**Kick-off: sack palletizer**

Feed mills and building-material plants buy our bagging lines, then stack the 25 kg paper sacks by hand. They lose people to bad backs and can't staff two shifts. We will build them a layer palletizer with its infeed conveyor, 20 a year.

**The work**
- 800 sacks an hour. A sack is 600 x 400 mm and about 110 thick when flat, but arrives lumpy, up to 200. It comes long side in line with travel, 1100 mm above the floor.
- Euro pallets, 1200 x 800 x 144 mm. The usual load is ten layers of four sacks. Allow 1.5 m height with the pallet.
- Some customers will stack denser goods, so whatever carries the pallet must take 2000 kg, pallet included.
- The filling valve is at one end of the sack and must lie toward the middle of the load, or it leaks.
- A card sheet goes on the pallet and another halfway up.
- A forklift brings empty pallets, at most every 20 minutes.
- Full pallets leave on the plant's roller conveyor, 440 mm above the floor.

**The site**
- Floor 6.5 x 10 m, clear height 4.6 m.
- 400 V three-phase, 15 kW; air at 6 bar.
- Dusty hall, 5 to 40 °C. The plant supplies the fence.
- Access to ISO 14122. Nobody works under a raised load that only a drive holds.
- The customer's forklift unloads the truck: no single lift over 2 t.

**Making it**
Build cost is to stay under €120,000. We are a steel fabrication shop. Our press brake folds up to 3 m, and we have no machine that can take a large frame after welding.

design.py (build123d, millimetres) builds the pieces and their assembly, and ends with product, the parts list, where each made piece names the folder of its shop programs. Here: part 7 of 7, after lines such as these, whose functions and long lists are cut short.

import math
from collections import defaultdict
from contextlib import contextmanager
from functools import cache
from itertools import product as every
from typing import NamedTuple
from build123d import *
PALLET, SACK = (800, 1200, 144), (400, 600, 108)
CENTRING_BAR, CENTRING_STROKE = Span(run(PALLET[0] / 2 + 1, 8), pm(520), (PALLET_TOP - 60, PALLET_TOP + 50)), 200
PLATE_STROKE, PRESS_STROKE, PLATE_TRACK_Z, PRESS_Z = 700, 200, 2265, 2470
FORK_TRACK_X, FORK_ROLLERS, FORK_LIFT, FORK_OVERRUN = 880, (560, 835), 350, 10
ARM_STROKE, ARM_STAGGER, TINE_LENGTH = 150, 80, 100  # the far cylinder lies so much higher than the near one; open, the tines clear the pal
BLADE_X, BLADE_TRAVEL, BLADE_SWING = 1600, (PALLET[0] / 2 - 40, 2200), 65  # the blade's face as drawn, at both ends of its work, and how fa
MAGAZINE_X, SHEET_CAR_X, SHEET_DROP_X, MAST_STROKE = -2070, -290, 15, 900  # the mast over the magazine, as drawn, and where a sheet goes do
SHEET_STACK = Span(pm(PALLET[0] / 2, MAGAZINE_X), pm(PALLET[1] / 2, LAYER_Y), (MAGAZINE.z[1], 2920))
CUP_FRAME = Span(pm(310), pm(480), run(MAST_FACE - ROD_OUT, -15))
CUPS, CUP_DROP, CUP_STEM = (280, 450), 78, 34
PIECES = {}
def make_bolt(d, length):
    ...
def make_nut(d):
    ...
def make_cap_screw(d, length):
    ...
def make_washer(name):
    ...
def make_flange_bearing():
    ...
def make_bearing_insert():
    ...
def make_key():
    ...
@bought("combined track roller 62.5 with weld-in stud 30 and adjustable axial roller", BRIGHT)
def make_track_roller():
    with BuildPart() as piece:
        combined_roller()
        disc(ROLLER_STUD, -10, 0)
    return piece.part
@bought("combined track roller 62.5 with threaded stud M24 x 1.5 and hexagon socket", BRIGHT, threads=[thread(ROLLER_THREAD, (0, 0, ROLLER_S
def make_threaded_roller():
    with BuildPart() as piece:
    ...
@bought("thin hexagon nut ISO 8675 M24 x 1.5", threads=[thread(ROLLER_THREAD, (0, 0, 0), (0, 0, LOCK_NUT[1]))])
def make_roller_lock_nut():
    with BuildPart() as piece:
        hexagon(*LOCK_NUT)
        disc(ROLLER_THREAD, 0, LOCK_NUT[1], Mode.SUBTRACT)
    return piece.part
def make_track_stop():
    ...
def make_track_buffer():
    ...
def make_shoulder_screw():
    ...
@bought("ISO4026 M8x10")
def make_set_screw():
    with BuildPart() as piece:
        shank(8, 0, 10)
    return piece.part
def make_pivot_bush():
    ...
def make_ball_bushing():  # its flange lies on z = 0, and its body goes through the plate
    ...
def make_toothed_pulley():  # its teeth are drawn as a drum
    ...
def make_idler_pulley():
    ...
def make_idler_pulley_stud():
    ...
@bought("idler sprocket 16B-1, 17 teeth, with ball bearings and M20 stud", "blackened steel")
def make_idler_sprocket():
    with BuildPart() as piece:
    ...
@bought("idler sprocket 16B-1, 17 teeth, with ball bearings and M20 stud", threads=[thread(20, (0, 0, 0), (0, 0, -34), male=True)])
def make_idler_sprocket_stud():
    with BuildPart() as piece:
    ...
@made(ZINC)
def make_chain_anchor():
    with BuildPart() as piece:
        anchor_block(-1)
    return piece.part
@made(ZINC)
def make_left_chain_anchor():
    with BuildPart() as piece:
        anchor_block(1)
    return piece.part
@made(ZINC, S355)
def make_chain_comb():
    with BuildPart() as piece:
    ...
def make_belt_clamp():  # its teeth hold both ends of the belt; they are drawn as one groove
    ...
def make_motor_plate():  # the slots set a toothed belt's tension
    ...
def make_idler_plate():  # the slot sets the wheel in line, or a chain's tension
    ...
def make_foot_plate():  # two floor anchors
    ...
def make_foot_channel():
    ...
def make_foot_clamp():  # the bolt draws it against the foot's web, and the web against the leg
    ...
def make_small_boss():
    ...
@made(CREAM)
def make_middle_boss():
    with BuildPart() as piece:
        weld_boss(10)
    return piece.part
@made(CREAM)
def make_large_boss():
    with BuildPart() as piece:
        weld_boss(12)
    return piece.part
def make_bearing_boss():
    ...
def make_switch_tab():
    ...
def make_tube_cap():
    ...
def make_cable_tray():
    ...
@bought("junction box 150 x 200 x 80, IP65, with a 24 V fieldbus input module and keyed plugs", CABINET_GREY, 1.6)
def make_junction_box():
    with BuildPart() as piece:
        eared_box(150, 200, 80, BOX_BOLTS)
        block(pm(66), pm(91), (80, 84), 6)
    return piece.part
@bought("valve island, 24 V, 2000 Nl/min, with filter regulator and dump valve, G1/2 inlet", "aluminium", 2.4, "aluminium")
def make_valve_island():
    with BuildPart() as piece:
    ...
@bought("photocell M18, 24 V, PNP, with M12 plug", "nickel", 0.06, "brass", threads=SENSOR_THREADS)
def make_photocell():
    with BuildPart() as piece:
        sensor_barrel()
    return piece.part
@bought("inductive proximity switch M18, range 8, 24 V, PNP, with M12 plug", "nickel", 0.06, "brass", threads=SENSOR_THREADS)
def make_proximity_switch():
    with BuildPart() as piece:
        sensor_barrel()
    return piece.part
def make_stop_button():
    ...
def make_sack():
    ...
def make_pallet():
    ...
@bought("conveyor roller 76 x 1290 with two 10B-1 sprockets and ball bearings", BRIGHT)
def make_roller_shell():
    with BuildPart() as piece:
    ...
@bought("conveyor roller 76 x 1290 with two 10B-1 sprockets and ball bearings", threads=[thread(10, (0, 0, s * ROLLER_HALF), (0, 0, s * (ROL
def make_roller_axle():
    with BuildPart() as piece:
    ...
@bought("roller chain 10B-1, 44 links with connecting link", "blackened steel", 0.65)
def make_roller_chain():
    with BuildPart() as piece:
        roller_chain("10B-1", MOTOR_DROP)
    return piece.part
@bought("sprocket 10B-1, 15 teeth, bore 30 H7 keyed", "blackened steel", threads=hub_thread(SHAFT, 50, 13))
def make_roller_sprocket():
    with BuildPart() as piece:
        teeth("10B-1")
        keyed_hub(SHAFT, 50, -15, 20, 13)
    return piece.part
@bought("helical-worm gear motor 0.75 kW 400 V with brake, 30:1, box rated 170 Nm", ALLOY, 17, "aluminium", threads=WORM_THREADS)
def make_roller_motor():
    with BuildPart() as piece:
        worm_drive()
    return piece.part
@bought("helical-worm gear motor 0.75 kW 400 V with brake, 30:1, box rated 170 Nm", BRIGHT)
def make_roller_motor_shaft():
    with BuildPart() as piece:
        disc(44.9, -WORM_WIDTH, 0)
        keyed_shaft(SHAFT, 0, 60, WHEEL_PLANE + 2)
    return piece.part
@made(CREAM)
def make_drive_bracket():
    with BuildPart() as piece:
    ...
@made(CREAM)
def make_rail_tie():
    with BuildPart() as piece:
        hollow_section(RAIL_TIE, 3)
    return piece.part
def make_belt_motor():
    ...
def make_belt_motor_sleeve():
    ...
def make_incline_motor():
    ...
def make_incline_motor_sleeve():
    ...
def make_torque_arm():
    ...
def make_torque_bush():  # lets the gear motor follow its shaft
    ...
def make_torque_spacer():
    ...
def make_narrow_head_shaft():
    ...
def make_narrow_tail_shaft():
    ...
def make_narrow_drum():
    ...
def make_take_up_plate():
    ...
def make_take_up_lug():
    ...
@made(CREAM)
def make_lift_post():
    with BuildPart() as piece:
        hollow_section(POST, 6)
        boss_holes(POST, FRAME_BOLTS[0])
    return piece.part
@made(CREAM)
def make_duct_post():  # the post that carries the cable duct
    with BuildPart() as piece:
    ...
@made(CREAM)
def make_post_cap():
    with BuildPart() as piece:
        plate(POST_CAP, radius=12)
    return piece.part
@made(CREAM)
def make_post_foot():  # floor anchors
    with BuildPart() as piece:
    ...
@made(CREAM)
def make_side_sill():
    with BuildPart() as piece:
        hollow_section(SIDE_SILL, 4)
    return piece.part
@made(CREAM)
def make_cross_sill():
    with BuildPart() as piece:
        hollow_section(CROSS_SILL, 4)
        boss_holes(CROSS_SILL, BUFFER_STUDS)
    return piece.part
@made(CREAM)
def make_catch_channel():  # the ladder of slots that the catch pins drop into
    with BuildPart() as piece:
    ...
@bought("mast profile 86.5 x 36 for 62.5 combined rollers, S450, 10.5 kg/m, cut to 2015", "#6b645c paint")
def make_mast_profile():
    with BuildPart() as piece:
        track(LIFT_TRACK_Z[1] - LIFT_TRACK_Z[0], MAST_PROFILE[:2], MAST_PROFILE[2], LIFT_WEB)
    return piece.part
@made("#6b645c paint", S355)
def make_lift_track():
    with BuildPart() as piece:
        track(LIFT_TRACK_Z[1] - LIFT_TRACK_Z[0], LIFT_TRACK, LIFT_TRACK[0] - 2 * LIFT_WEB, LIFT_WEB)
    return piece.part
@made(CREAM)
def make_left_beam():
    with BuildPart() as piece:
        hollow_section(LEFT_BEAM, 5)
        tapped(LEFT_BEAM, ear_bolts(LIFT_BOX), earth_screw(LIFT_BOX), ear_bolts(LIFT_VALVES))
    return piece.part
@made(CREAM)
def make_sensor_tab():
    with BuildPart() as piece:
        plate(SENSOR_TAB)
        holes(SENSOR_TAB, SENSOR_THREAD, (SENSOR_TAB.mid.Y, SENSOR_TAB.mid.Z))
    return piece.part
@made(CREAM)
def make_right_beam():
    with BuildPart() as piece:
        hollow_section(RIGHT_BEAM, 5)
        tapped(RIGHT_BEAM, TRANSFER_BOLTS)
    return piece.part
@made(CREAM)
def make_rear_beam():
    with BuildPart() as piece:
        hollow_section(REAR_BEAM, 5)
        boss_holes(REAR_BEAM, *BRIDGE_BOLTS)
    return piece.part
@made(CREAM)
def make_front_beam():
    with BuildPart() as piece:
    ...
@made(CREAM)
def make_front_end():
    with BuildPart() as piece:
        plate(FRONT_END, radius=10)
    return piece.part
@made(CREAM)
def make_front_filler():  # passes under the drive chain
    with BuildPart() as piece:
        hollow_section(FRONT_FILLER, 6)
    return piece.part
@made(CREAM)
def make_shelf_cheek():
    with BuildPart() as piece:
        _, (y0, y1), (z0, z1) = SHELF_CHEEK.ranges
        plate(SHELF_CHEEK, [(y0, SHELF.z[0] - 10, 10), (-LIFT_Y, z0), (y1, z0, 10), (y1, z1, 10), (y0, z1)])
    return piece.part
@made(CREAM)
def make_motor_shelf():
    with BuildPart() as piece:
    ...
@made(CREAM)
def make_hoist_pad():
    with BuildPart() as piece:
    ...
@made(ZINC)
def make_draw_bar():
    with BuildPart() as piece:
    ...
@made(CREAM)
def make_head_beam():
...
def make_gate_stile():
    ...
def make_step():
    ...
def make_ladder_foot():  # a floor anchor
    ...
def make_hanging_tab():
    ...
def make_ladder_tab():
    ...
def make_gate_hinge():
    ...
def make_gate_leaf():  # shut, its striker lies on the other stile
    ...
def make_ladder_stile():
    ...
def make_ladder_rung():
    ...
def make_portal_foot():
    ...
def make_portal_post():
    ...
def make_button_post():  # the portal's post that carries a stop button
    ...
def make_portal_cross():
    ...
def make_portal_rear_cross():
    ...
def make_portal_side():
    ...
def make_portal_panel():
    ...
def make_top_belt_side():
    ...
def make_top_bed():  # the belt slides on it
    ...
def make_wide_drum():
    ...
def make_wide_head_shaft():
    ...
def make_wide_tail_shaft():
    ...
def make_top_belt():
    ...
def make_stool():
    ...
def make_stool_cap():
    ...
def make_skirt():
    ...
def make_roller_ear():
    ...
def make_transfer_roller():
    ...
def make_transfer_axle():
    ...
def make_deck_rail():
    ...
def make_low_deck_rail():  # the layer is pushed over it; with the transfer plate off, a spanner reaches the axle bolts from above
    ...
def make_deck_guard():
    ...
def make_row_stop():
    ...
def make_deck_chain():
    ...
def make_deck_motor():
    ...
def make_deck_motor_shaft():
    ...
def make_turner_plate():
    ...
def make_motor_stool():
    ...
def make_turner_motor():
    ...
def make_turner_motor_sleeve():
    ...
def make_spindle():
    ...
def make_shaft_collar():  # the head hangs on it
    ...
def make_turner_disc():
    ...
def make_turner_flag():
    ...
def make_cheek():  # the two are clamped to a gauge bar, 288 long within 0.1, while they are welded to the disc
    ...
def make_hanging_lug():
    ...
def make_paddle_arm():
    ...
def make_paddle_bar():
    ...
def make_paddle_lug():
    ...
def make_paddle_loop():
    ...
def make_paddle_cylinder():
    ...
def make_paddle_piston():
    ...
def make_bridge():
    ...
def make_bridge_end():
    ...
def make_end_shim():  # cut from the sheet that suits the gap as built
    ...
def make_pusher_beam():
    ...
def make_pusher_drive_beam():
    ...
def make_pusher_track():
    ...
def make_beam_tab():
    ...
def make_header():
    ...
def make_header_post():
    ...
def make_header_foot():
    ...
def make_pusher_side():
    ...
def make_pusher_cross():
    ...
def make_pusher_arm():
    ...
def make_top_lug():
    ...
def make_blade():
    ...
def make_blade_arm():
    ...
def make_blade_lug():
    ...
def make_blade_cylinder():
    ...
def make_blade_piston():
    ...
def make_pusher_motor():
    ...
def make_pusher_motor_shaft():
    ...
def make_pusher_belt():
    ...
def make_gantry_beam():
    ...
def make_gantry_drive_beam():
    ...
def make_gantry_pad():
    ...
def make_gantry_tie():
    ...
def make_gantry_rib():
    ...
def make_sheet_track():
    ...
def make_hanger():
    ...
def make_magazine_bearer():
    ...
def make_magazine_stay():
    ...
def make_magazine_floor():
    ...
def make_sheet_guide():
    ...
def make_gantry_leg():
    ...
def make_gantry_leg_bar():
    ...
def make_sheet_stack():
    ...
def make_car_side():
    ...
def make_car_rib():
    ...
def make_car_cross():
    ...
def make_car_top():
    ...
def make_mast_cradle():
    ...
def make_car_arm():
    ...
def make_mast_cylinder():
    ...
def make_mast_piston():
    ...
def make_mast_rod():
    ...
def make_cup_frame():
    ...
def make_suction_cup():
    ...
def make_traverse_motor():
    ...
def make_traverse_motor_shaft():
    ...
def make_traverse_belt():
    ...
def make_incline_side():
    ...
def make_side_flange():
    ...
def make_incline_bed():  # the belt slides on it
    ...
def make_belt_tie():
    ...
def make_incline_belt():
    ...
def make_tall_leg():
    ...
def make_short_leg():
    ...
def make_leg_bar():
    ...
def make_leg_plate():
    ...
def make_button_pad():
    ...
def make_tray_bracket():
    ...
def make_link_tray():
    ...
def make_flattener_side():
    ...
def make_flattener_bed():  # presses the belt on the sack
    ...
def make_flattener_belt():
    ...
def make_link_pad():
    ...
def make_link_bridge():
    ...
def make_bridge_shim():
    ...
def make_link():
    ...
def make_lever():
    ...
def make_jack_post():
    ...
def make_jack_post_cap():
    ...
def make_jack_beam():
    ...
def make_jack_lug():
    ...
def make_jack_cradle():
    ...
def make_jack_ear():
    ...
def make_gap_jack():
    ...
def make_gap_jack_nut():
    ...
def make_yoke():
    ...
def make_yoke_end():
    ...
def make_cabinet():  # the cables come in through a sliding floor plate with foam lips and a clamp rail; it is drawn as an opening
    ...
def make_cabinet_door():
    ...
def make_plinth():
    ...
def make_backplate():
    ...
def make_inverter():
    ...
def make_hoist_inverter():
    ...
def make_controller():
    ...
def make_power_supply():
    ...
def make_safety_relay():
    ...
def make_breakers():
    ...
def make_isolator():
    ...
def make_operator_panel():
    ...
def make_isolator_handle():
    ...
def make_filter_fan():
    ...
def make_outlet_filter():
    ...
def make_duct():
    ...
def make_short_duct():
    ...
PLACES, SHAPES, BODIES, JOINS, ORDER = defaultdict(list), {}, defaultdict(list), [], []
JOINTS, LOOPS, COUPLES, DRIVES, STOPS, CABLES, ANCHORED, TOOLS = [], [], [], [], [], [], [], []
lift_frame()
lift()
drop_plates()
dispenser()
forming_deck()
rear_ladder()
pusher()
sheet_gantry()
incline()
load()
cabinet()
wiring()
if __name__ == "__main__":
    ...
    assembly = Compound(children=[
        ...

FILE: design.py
        *[place * make_plate_piston() for place in PLACES["Plate piston"]],  # Plate piston
        *[place * make_bolt(8, 25) for place in PLACES["Bolt M8x25"]],  # Bolt M8x25
        *[place * make_rod_coupler() for place in PLACES["Rod coupler"]],  # Rod coupler
        *[place * make_plate_bar() for place in PLACES["Plate bar"]],  # Plate bar
        *[place * make_plate_rib() for place in PLACES["Plate rib"]],  # Plate rib
        *[place * make_plate_lug() for place in PLACES["Plate lug"]],  # Plate lug
        *[place * make_lug_gusset() for place in PLACES["Lug gusset"]],  # Lug gusset
        *[place * make_drop_plate() for place in PLACES["Drop plate"]],  # Drop plate
        *[place * make_frame_end() for place in PLACES["Frame end"]],  # Frame end
        *[place * make_bolt(10, 16) for place in PLACES["Bolt M10x16"]],  # Bolt M10x16
        *[place * make_frame_spacer() for place in PLACES["Frame spacer"]],  # Frame spacer
        *[place * make_bolt(12, 120) for place in PLACES["Bolt M12x120"]],  # Bolt M12x120
        *[place * make_stop_foot() for place in PLACES["Stop foot"]],  # Stop foot
        *[place * make_stop_strut() for place in PLACES["Stop strut"]],  # Stop strut
        *[place * make_back_stop() for place in PLACES["Back stop"]],  # Back stop
        *[place * make_washer("Washer M10") for place in PLACES["Washer M10"]],  # Washer M10
        *[place * make_ball_bushing() for place in PLACES["Ball bushing"]],  # Ball bushing
        *[place * make_cap_screw(5, 12) for place in PLACES["Cap screw M5x12"]],  # Cap screw M5x12
        *[place * make_press_jack() for place in PLACES["Press jack"]],  # Press jack
        *[place * make_press_ram() for place in PLACES["Press ram"]],  # Press ram
        *[place * make_press_rod() for place in PLACES["Press rod"]],  # Press rod
        *[place * make_press_plate() for place in PLACES["Press plate"]],  # Press plate
        *[place * make_press_face() for place in PLACES["Press face"]],  # Press face
        *[place * make_bolt(5, 16) for place in PLACES["Bolt M5x16"]],  # Bolt M5x16
        *[place * make_bolt(10, 25) for place in PLACES["Bolt M10x25"]],  # Bolt M10x25
        *[place * make_valve_column() for place in PLACES["Valve column"]],  # Valve column
        *[place * make_column() for place in PLACES["Column"]],  # Column
        *[place * make_anchor_tab() for place in PLACES["Anchor tab"]],  # Anchor tab
        *[place * make_column_sill() for place in PLACES["Column sill"]],  # Column sill
        *[place * make_column_beam() for place in PLACES["Column beam"]],  # Column beam
        *[place * make_base_cross() for place in PLACES["Base cross"]],  # Base cross
        *[place * make_column_cap() for place in PLACES["Column cap"]],  # Column cap
        *[place * make_base_beam() for place in PLACES["Base beam"]],  # Base beam
        *[place * make_base_cap() for place in PLACES["Base cap"]],  # Base cap
        *[place * make_base_tab() for place in PLACES["Base tab"]],  # Base tab
        *[place * make_base_gusset() for place in PLACES["Base gusset"]],  # Base gusset
        *[place * make_fork_track() for place in PLACES["Fork track"]],  # Fork track
        *[place * make_idler_plate() for place in PLACES["Idler plate"]],  # Idler plate
        *[place * make_switch_tab() for place in PLACES["Switch tab"]],  # Switch tab
        *[place * make_fork_tube() for place in PLACES["Fork tube"]],  # Fork tube
        *[place * make_fork_side() for place in PLACES["Fork side"]],  # Fork side
        *[place * make_arm_bracket() for place in PLACES["Arm bracket"]],  # Arm bracket
        *[place * make_fork_hanger() for place in PLACES["Fork hanger"]],  # Fork hanger
        *[place * make_shaft_stay() for place in PLACES["Shaft stay"]],  # Shaft stay
        *[place * make_fork_shaft() for place in PLACES["Fork shaft"]],  # Fork shaft
        *[place * make_linear_block() for place in PLACES["Linear block"]],  # Linear block
        *[place * make_arm_cylinder() for place in PLACES["Arm cylinder"]],  # Arm cylinder
        *[place * make_arm_piston() for place in PLACES["Arm piston"]],  # Arm piston
        *[place * make_track_stop() for place in PLACES["Track stop"]],  # Track stop
        *[place * make_track_buffer() for place in PLACES["Track buffer"]],  # Track buffer
        *[place * make_bolt(6, 30) for place in PLACES["Bolt M6x30"]],  # Bolt M6x30
        *[place * make_levelling_foot() for place in PLACES["Levelling foot"]],  # Levelling foot
        *[place * make_pallet_rail() for place in PLACES["Pallet rail"]],  # Pallet rail
        *[place * make_conveyor_leg() for place in PLACES["Conveyor leg"]],  # Conveyor leg
        *[place * make_eye_bar() for place in PLACES["Eye bar"]],  # Eye bar
        *[place * make_base_strap() for place in PLACES["Base strap"]],  # Base strap
        *[place * make_pallet_guard() for place in PLACES["Pallet guard"]],  # Pallet guard
        *[place * make_pallet_guide() for place in PLACES["Pallet guide"]],  # Pallet guide
        *[place * make_nut(8) for place in PLACES["Nut M8"]],  # Nut M8
        *[place * make_arm_web() for place in PLACES["Arm web"]],  # Arm web
        *[place * make_arm_flange() for place in PLACES["Arm flange"]],  # Arm flange
        *[place * make_arm_rib() for place in PLACES["Arm rib"]],  # Arm rib
        *[place * make_tine() for place in PLACES["Tine"]],  # Tine
        *[place * make_arm_back() for place in PLACES["Arm back"]],  # Arm back
        *[place * make_stack_guide() for place in PLACES["Stack guide"]],  # Stack guide
        *[place * make_arm_lug() for place in PLACES["Arm lug"]],  # Arm lug
        *[place * make_arm_stop() for place in PLACES["Arm stop"]],  # Arm stop
        *[place * make_bolt(10, 30) for place in PLACES["Bolt M10x30"]],  # Bolt M10x30
        *[place * make_far_stack_guide() for place in PLACES["Far stack guide"]],  # Far stack guide
        *[place * make_handwheel() for place in PLACES["Handwheel"]],  # Handwheel
        *[place * make_motor_plate() for place in PLACES["Motor plate"]],  # Motor plate
        *[place * make_fork_motor() for place in PLACES["Fork motor"]],  # Fork motor
        *[place * make_fork_motor_shaft() for place in PLACES["Fork motor shaft"]],  # Fork motor shaft
        *[place * make_fork_sprocket() for place in PLACES["Fork sprocket"]],  # Fork sprocket
        *[place * make_fork_chain() for place in PLACES["Fork chain"]],  # Fork chain
        *[place * make_air_inlet() for place in PLACES["Air inlet"]],  # Air inlet
        *[place * make_stop_button() for place in PLACES["Stop button"]],  # Stop button
        *[place * make_pallet() for place in PLACES["Pallet"]],  # Pallet
        *[place * make_deck_leg() for place in PLACES["Deck leg"]],  # Deck leg
        *[place * make_deck_cross() for place in PLACES["Deck cross"]],  # Deck cross
        *[place * make_header_cross() for place in PLACES["Header cross"]],  # Header cross
        *[place * make_ladder_cross() for place in PLACES["Ladder cross"]],  # Ladder cross
        *[place * make_tray_stub() for place in PLACES["Tray stub"]],  # Tray stub
        *[place * make_long_deck_beam() for place in PLACES["Long deck beam"]],  # Long deck beam
        *[place * make_short_deck_beam() for place in PLACES["Short deck beam"]],  # Short deck beam
        *[place * make_gusset() for place in PLACES["Gusset"]],  # Gusset
        *[place * make_stool() for place in PLACES["Stool"]],  # Stool
        *[place * make_stool_cap() for place in PLACES["Stool cap"]],  # Stool cap
        *[place * make_skirt() for place in PLACES["Skirt"]],  # Skirt
        *[place * make_deck_rail() for place in PLACES["Deck rail"]],  # Deck rail
        *[place * make_low_deck_rail() for place in PLACES["Low deck rail"]],  # Low deck rail
        *[place * make_row_stop() for place in PLACES["Row stop"]],  # Row stop
        *[place * make_roller_ear() for place in PLACES["Roller ear"]],  # Roller ear
        *[place * make_foot_plate() for place in PLACES["Foot plate"]],  # Foot plate
        *[place * make_foot_channel() for place in PLACES["Foot channel"]],  # Foot channel
        *[place * make_foot_clamp() for place in PLACES["Foot clamp"]],  # Foot clamp
        *[place * make_deck_motor() for place in PLACES["Deck motor"]],  # Deck motor
        *[place * make_deck_motor_shaft() for place in PLACES["Deck motor shaft"]],  # Deck motor shaft
        *[place * make_deck_chain() for place in PLACES["Deck chain"]],  # Deck chain
        *[place * make_deck_guard() for place in PLACES["Deck guard"]],  # Deck guard
        *[place * make_portal_foot() for place in PLACES["Portal foot"]],  # Portal foot
        *[place * make_portal_post() for place in PLACES["Portal post"]],  # Portal post
        *[place * make_button_post() for place in PLACES["Button post"]],  # Button post
        *[place * make_portal_cross() for place in PLACES["Portal cross"]],  # Portal cross
        *[place * make_top_belt_side() for place in PLACES["Top belt side"]],  # Top belt side
        *[place * make_top_bed() for place in PLACES["Top bed"]],  # Top bed
        *[place * make_bearing_boss() for place in PLACES["Bearing boss"]],  # Bearing boss
        *[place * make_take_up_lug() for place in PLACES["Take up lug"]],  # Take up lug
        *[place * make_portal_panel() for place in PLACES["Portal panel"]],  # Portal panel
        *[place * make_portal_side() for place in PLACES["Portal side"]],  # Portal side
        *[place * make_portal_rear_cross() for place in PLACES["Portal rear cross"]],  # Portal rear cross
        *[place * make_tube_cap() for place in PLACES["Tube cap"]],  # Tube cap
        *[place * make_turner_plate() for place in PLACES["Turner plate"]],  # Turner plate
        *[place * make_wide_head_shaft() for place in PLACES["Wide head shaft"]],  # Wide head shaft
        *[place * make_key() for place in PLACES["Key"]],  # Key
        *[place * make_wide_drum() for place in PLACES["Wide drum"]],  # Wide drum
        *[place * make_wide_tail_shaft() for place in PLACES["Wide tail shaft"]],  # Wide tail shaft
        *[place * make_flange_bearing() for place in PLACES["Flange bearing"]],  # Flange bearing
        *[place * make_bearing_insert() for place in PLACES["Bearing insert"]],  # Bearing insert
        *[place * make_bolt(14, 25) for place in PLACES["Bolt M14x25"]],  # Bolt M14x25
        *[place * make_take_up_plate() for place in PLACES["Take up plate"]],  # Take up plate
        *[place * make_bolt(12, 30) for place in PLACES["Bolt M12x30"]],  # Bolt M12x30
        *[place * make_nut(10) for place in PLACES["Nut M10"]],  # Nut M10
        *[place * make_bolt(10, 100) for place in PLACES["Bolt M10x100"]],  # Bolt M10x100
        *[place * make_top_belt() for place in PLACES["Top belt"]],  # Top belt
        *[place * make_torque_spacer() for place in PLACES["Torque spacer"]],  # Torque spacer
        *[place * make_torque_arm() for place in PLACES["Torque arm"]],  # Torque arm
        *[place * make_torque_bush() for place in PLACES["Torque bush"]],  # Torque bush
        *[place * make_belt_motor() for place in PLACES["Belt motor"]],  # Belt motor
        *[place * make_belt_motor_sleeve() for place in PLACES["Belt motor sleeve"]],  # Belt motor sleeve
        *[place * make_bolt(12, 80) for place in PLACES["Bolt M12x80"]],  # Bolt M12x80
        *[place * make_turner_disc() for place in PLACES["Turner disc"]],  # Turner disc
        *[place * make_spindle() for place in PLACES["Spindle"]],  # Spindle
        *[place * make_turner_flag() for place in PLACES["Turner flag"]],  # Turner flag
        *[place * make_cheek() for place in PLACES["Cheek"]],  # Cheek
        *[place * make_hanging_lug() for place in PLACES["Hanging lug"]],  # Hanging lug
        *[place * make_shaft_collar() for place in PLACES["Shaft collar"]],  # Shaft collar
        *[place * make_motor_stool() for place in PLACES["Motor stool"]],  # Motor stool
        *[place * make_turner_motor() for place in PLACES["Turner motor"]],  # Turner motor
        *[place * make_turner_motor_sleeve() for place in PLACES["Turner motor sleeve"]],  # Turner motor sleeve
        *[place * make_paddle_loop() for place in PLACES["Paddle loop"]],  # Paddle loop
        *[place * make_paddle_arm() for place in PLACES["Paddle arm"]],  # Paddle arm
        *[place * make_paddle_bar() for place in PLACES["Paddle bar"]],  # Paddle bar
        *[place * make_paddle_lug() for place in PLACES["Paddle lug"]],  # Paddle lug
        *[place * make_pivot_bush() for place in PLACES["Pivot bush"]],  # Pivot bush
        *[place * make_shoulder_screw() for place in PLACES["Shoulder screw"]],  # Shoulder screw
        *[place * make_paddle_cylinder() for place in PLACES["Paddle cylinder"]],  # Paddle cylinder
        *[place * make_paddle_piston() for place in PLACES["Paddle piston"]],  # Paddle piston
        *[place * make_transfer_axle() for place in PLACES["Transfer axle"]],  # Transfer axle
        *[place * make_transfer_roller() for place in PLACES["Transfer roller"]],  # Transfer roller
        *[place * make_ladder_foot() for place in PLACES["Ladder foot"]],  # Ladder foot
        *[place * make_step_stile() for place in PLACES["Step stile"]],  # Step stile
        *[place * make_gate_stile() for place in PLACES["Gate stile"]],  # Gate stile
        *[place * make_step() for place in PLACES["Step"]],  # Step
        *[place * make_stringer() for place in PLACES["Stringer"]],  # Stringer
        *[place * make_floor_bearer() for place in PLACES["Floor bearer"]],  # Floor bearer
        *[place * make_platform_floor() for place in PLACES["Platform floor"]],  # Platform floor
        *[place * make_rail_post() for place in PLACES["Rail post"]],  # Rail post
        *[place * make_inner_toe_plate() for place in PLACES["Inner toe plate"]],  # Inner toe plate
        *[place * make_end_toe_plate() for place in PLACES["End toe plate"]],  # End toe plate
        *[place * make_outer_toe_plate() for place in PLACES["Outer toe plate"]],  # Outer toe plate
        *[place * make_end_knee_rail() for place in PLACES["End knee rail"]],  # End knee rail
        *[place * make_knee_rail() for place in PLACES["Knee rail"]],  # Knee rail
        *[place * make_end_rail() for place in PLACES["End rail"]],  # End rail
        *[place * make_top_rail() for place in PLACES["Top rail"]],  # Top rail
        *[place * make_hanging_tab() for place in PLACES["Hanging tab"]],  # Hanging tab
        *[place * make_gate_hinge() for place in PLACES["Gate hinge"]],  # Gate hinge
        *[place * make_gate_leaf() for place in PLACES["Gate leaf"]],  # Gate leaf
        *[place * make_bolt(8, 55) for place in PLACES["Bolt M8x55"]],  # Bolt M8x55
        *[place * make_sack() for place in PLACES["Sack"]],  # Sack
        *[place * make_transfer_plate() for place in PLACES["Transfer plate"]],  # Transfer plate
        *[place * make_header_foot() for place in PLACES["Header foot"]],  # Header foot
        *[place * make_header_post() for place in PLACES["Header post"]],  # Header post
        *[place * make_header() for place in PLACES["Header"]],  # Header
        *[place * make_bridge() for place in PLACES["Bridge"]],  # Bridge
        *[place * make_bridge_end() for place in PLACES["Bridge end"]],  # Bridge end
        *[place * make_pusher_drive_beam() for place in PLACES["Pusher drive beam"]],  # Pusher drive beam
        *[place * make_pusher_beam() for place in PLACES["Pusher beam"]],  # Pusher beam
        *[place * make_beam_tab() for place in PLACES["Beam tab"]],  # Beam tab
        *[place * make_pusher_track() for place in PLACES["Pusher track"]],  # Pusher track
        *[place * make_pusher_side() for place in PLACES["Pusher side"]],  # Pusher side
        *[place * make_pusher_cross() for place in PLACES["Pusher cross"]],  # Pusher cross
        *[place * make_top_lug() for place in PLACES["Top lug"]],  # Top lug
        *[place * make_pusher_arm() for place in PLACES["Pusher arm"]],  # Pusher arm
        *[place * make_blade() for place in PLACES["Blade"]],  # Blade
        *[place * make_blade_arm() for place in PLACES["Blade arm"]],  # Blade arm
        *[place * make_blade_lug() for place in PLACES["Blade lug"]],  # Blade lug
        *[place * make_blade_cylinder() for place in PLACES["Blade cylinder"]],  # Blade cylinder
        *[place * make_blade_piston() for place in PLACES["Blade piston"]],  # Blade piston
        *[place * make_end_shim() for place in PLACES["End shim"]],  # End shim
        *[place * make_pusher_motor() for place in PLACES["Pusher motor"]],  # Pusher motor
        *[place * make_pusher_motor_shaft() for place in PLACES["Pusher motor shaft"]],  # Pusher motor shaft
        *[place * make_toothed_pulley() for place in PLACES["Toothed pulley"]],  # Toothed pulley
        *[place * make_idler_pulley_stud() for place in PLACES["Idler pulley stud"]],  # Idler pulley stud
        *[place * make_idler_pulley() for place in PLACES["Idler pulley"]],  # Idler pulley
        *[place * make_pusher_belt() for place in PLACES["Pusher belt"]],  # Pusher belt
        *[place * make_belt_clamp() for place in PLACES["Belt clamp"]],  # Belt clamp
        *[place * make_ladder_stile() for place in PLACES["Ladder stile"]],  # Ladder stile
        *[place * make_ladder_rung() for place in PLACES["Ladder rung"]],  # Ladder rung
        *[place * make_ladder_tab() for place in PLACES["Ladder tab"]],  # Ladder tab
        *[place * make_gantry_leg() for place in PLACES["Gantry leg"]],  # Gantry leg
        *[place * make_gantry_leg_bar() for place in PLACES["Gantry leg bar"]],  # Gantry leg bar
        *[place * make_magazine_bearer() for place in PLACES["Magazine bearer"]],  # Magazine bearer
        *[place * make_magazine_stay() for place in PLACES["Magazine stay"]],  # Magazine stay
        *[place * make_magazine_floor() for place in PLACES["Magazine floor"]],  # Magazine floor
        *[place * make_sheet_guide() for place in PLACES["Sheet guide"]],  # Sheet guide
        *[place * make_hanger() for place in PLACES["Hanger"]],  # Hanger
        *[place * make_gantry_drive_beam() for place in PLACES["Gantry drive beam"]],  # Gantry drive beam
        *[place * make_gantry_beam() for place in PLACES["Gantry beam"]],  # Gantry beam
        *[place * make_gantry_tie() for place in PLACES["Gantry tie"]],  # Gantry tie
        *[place * make_gantry_pad() for place in PLACES["Gantry pad"]],  # Gantry pad
        *[place * make_gantry_rib() for place in PLACES["Gantry rib"]],  # Gantry rib
        *[place * make_sheet_track() for place in PLACES["Sheet track"]],  # Sheet track
        *[place * make_washer("Large washer M12") for place in PLACES["Large washer M12"]],  # Large washer M12
        *[place * make_bolt(12, 40) for place in PLACES["Bolt M12x40"]],  # Bolt M12x40
        *[place * make_car_side() for place in PLACES["Car side"]],  # Car side
        *[place * make_car_rib() for place in PLACES["Car rib"]],  # Car rib
        *[place * make_car_cross() for place in PLACES["Car cross"]],  # Car cross
        *[place * make_mast_cradle() for place in PLACES["Mast cradle"]],  # Mast cradle
        *[place * make_car_arm() for place in PLACES["Car arm"]],  # Car arm
        *[place * make_mast_cylinder() for place in PLACES["Mast cylinder"]],  # Mast cylinder
        *[place * make_mast_piston() for place in PLACES["Mast piston"]],  # Mast piston
        *[place * make_car_top() for place in PLACES["Car top"]],  # Car top
        *[place * make_mast_rod() for place in PLACES["Mast rod"]],  # Mast rod
        *[place * make_cup_frame() for place in PLACES["Cup frame"]],  # Cup frame
        *[place * make_suction_cup() for place in PLACES["Suction cup"]],  # Suction cup
        *[place * make_bolt(10, 35) for place in PLACES["Bolt M10x35"]],  # Bolt M10x35
        *[place * make_sheet_stack() for place in PLACES["Sheet stack"]],  # Sheet stack
        *[place * make_traverse_motor() for place in PLACES["Traverse motor"]],  # Traverse motor
        *[place * make_traverse_motor_shaft() for place in PLACES["Traverse motor shaft"]],  # Traverse motor shaft
        *[place * make_bolt(10, 50) for place in PLACES["Bolt M10x50"]],  # Bolt M10x50
        *[place * make_traverse_belt() for place in PLACES["Traverse belt"]],  # Traverse belt
        *[place * make_incline_side() for place in PLACES["Incline side"]],  # Incline side
        *[place * make_belt_tie() for place in PLACES["Belt tie"]],  # Belt tie
        *[place * make_incline_bed() for place in PLACES["Incline bed"]],  # Incline bed
        *[place * make_side_flange() for place in PLACES["Side flange"]],  # Side flange
        *[place * make_tray_bracket() for place in PLACES["Tray bracket"]],  # Tray bracket
        *[place * make_jack_post() for place in PLACES["Jack post"]],  # Jack post
        *[place * make_jack_post_cap() for place in PLACES["Jack post cap"]],  # Jack post cap
        *[place * make_jack_beam() for place in PLACES["Jack beam"]],  # Jack beam
        *[place * make_jack_lug() for place in PLACES["Jack lug"]],  # Jack lug
        *[place * make_tall_leg() for place in PLACES["Tall leg"]],  # Tall leg
        *[place * make_leg_bar() for place in PLACES["Leg bar"]],  # Leg bar
        *[place * make_leg_plate() for place in PLACES["Leg plate"]],  # Leg plate
        *[place * make_short_leg() for place in PLACES["Short leg"]],  # Short leg
        *[place * make_button_pad() for place in PLACES["Button pad"]],  # Button pad
        *[place * make_narrow_head_shaft() for place in PLACES["Narrow head shaft"]],  # Narrow head shaft
        *[place * make_narrow_drum() for place in PLACES["Narrow drum"]],  # Narrow drum
        *[place * make_narrow_tail_shaft() for place in PLACES["Narrow tail shaft"]],  # Narrow tail shaft
        *[place * make_incline_belt() for place in PLACES["Incline belt"]],  # Incline belt
        *[place * make_incline_motor() for place in PLACES["Incline motor"]],  # Incline motor
        *[place * make_incline_motor_sleeve() for place in PLACES["Incline motor sleeve"]],  # Incline motor sleeve
        *[place * make_cable_tray() for place in PLACES["Cable tray"]],  # Cable tray
        *[place * make_bridge_shim() for place in PLACES["Bridge shim"]],  # Bridge shim
        *[place * make_link_bridge() for place in PLACES["Link bridge"]],  # Link bridge
        *[place * make_bolt(12, 35) for place in PLACES["Bolt M12x35"]],  # Bolt M12x35
        *[place * make_flattener_side() for place in PLACES["Flattener side"]],  # Flattener side
        *[place * make_flattener_bed() for place in PLACES["Flattener bed"]],  # Flattener bed
        *[place * make_link_pad() for place in PLACES["Link pad"]],  # Link pad
        *[place * make_flattener_belt() for place in PLACES["Flattener belt"]],  # Flattener belt
        *[place * make_jack_cradle() for place in PLACES["Jack cradle"]],  # Jack cradle
        *[place * make_jack_ear() for place in PLACES["Jack ear"]],  # Jack ear
        *[place * make_gap_jack() for place in PLACES["Gap jack"]],  # Gap jack
        *[place * make_gap_jack_nut() for place in PLACES["Gap jack nut"]],  # Gap jack nut
        *[place * make_yoke() for place in PLACES["Yoke"]],  # Yoke
        *[place * make_yoke_end() for place in PLACES["Yoke end"]],  # Yoke end
        *[place * make_small_boss() for place in PLACES["Small boss"]],  # Small boss
        *[place * make_lever() for place in PLACES["Lever"]],  # Lever
        *[place * make_link() for place in PLACES["Link"]],  # Link
        *[place * make_link_tray() for place in PLACES["Link tray"]],  # Link tray
        *[place * make_plinth() for place in PLACES["Plinth"]],  # Plinth
        *[place * make_cabinet() for place in PLACES["Cabinet"]],  # Cabinet
        *[place * make_bolt(12, 16) for place in PLACES["Bolt M12x16"]],  # Bolt M12x16
        *[place * make_backplate() for place in PLACES["Backplate"]],  # Backplate
        *[place * make_hoist_inverter() for place in PLACES["Hoist inverter"]],  # Hoist inverter
        *[place * make_controller() for place in PLACES["Controller"]],  # Controller
        *[place * make_power_supply() for place in PLACES["Power supply"]],  # Power supply
        *[place * make_safety_relay() for place in PLACES["Safety relay"]],  # Safety relay
        *[place * make_breakers() for place in PLACES["Breakers"]],  # Breakers
        *[place * make_isolator() for place in PLACES["Isolator"]],  # Isolator
        *[place * make_inverter() for place in PLACES["Inverter"]],  # Inverter
        *[place * make_cabinet_door() for place in PLACES["Cabinet door"]],  # Cabinet door
        *[place * make_operator_panel() for place in PLACES["Operator panel"]],  # Operator panel
        *[place * make_isolator_handle() for place in PLACES["Isolator handle"]],  # Isolator handle
        *[place * make_filter_fan() for place in PLACES["Filter fan"]],  # Filter fan
        *[place * make_outlet_filter() for place in PLACES["Outlet filter"]],  # Outlet filter
        *[place * make_duct() for place in PLACES["Duct"]],  # Duct
        *[place * make_short_duct() for place in PLACES["Short duct"]],  # Short duct
    ])

    product = {
        "name": "High-infeed layer palletizer for sacks, with infeed conveyor",
        "yearly": 20,

        "pieces": {name: PIECES[name] for name in PLACES},
        "bodies": {"frame": [], **{body: names for body, names in BODIES.items() if body != "frame"}},
        "joins": JOINS,
        "joints": JOINTS,
        "stops": STOPS,
        "loops": LOOPS,
        "couples": COUPLES,
        "drives": DRIVES,
        "tools": TOOLS,
        # Supply: 400 V three-phase, 32 A, through the isolator and the row of breakers; 24 V, 10 A from the power supply for PLC, sensors and valves; air at 6 bar.
        # Hoist, 5.5 kW, 11 A (peak 18 A): the 7.5 kW inverter, fed by 4 x 4; from it a shielded cable 4 x 2.5 with brake and encoder pairs. The inverter switches the brake.
        # The thirteen small motors, 0.37 to 1.5 kW, 1.1 to 3.4 A (peak 6 A): one inverter each, fed by 4 x 1.5 from its breaker. Each has its own shielded lead, 4 x 1.5 with brake and encoder pairs,
        #   unbroken from inverter to motor: up the rear left post (presses, traverse); along the front duct (lift rollers, by the energy chain; pallet rollers; forks); along the rear duct and up the deck's leg (the other seven).
        # Fieldbus from the PLC and safe torque off from the safety relay each go from inverter to inverter.
        # Three trunks, 24 V and fieldbus only, reach the junction boxes on the left beam, the portal and the column, the eight proximity switches
        #   (both ends of pusher, traverse and forks, the turner's home, and the hoist's monitor) and the reed and vacuum switches, and pass the bus on to the valve islands.
        # The monitor counts the teeth of the rear hoist sprocket. If it runs too fast, or differs from the motor's encoder, as when a chain has parted, the PLC trips the safety relay.
        # Air: from the shut-off valve at the column's foot to three valve islands, 24 V, 1 A each: plates, centring, catches, mast, cups and blade (lift, by a main of 16 bore); paddles (portal); arms (column).
        # Earth: a core in every lead and trunk; a wire from each junction box to its frame's own screw, and one to the cabinet's door. The door's fan and the beacon take 24 V.
        # Stop buttons on the cabinet's door, the dispenser's column, the platform and both sides of the incline: two channels, in cables of their own, to the safety relay,
        #   which drops both contactors and every inverter's torque, sets the brakes and dumps the air, so that the catches spring out.
        # The bagging line before the incline and the outfeed conveyor behind the lift, level with its rollers, are the plant's: a lead interlocks each, and the lift's braked rollers run only at the bottom
        # The line stands inside the plant's fence, whose gates and light curtains go to the same relay; that fence is the guard of its chains, belts and slides
        "cables": CABLES,
        "order": ORDER,
        "stands": False,
        "mounted": ANCHORED,  # the floor anchors in their holes are the plant's
        "carries": [{"on": ["Drop plate-1", "Drop plate-2"], "newtons": 2700}],
        "spec": {"grams": 6_000_000, "volts": 400, "watts": 15_000},
        "show": [
            {"move": {"incline belt": 220, "flattening belt": 220, "top belt": 220, **{f"sack {k} on incline": 400 for k in (1, 2, 3)}, "sack 4 on incline": 60,
                      "forks": PALLET[2], "traverse": MAGAZINE_X - SHEET_CAR_X, "front press": -PRESS_STROKE, "rear press": -PRESS_STROKE}, "seconds": 1.2},
            {"move": {"turner": 90, "gap": 35, "near arm": ARM_STROKE, "far arm": ARM_STROKE, "mast": CUP_FRAME.z[0] - CUP_DROP - SHEET_STACK.z[1], "lift": 930}, "seconds": 1.2},
            {"move": {"pusher": BLADE_X - PALLET[0] / 2, "sack 1 on deck": BLADE_X - PALLET[0] / 2, "right paddle": 55, "left paddle": 55, "mast": 0,
                      "forks": FORK_LIFT, "pallet stack": FORK_LIFT - PALLET[2] - 8}, "seconds": 1.2},
            {"move": {"pusher": 0, "blade": BLADE_SWING, "front press": 0, "rear press": 0, "traverse": SHEET_DROP_X - SHEET_CAR_X, "deck rollers": 360, "pallet rollers": 360}, "seconds": 1},
            {"move": {"front plate": PLATE_STROKE, "rear plate": PLATE_STROKE, "blade": 0, "mast": 500}, "seconds": 0.8},
            {"move": {"lift": 800, "mast": 0, "centring": CENTRING_STROKE}, "seconds": 0.6},
        ],
    }
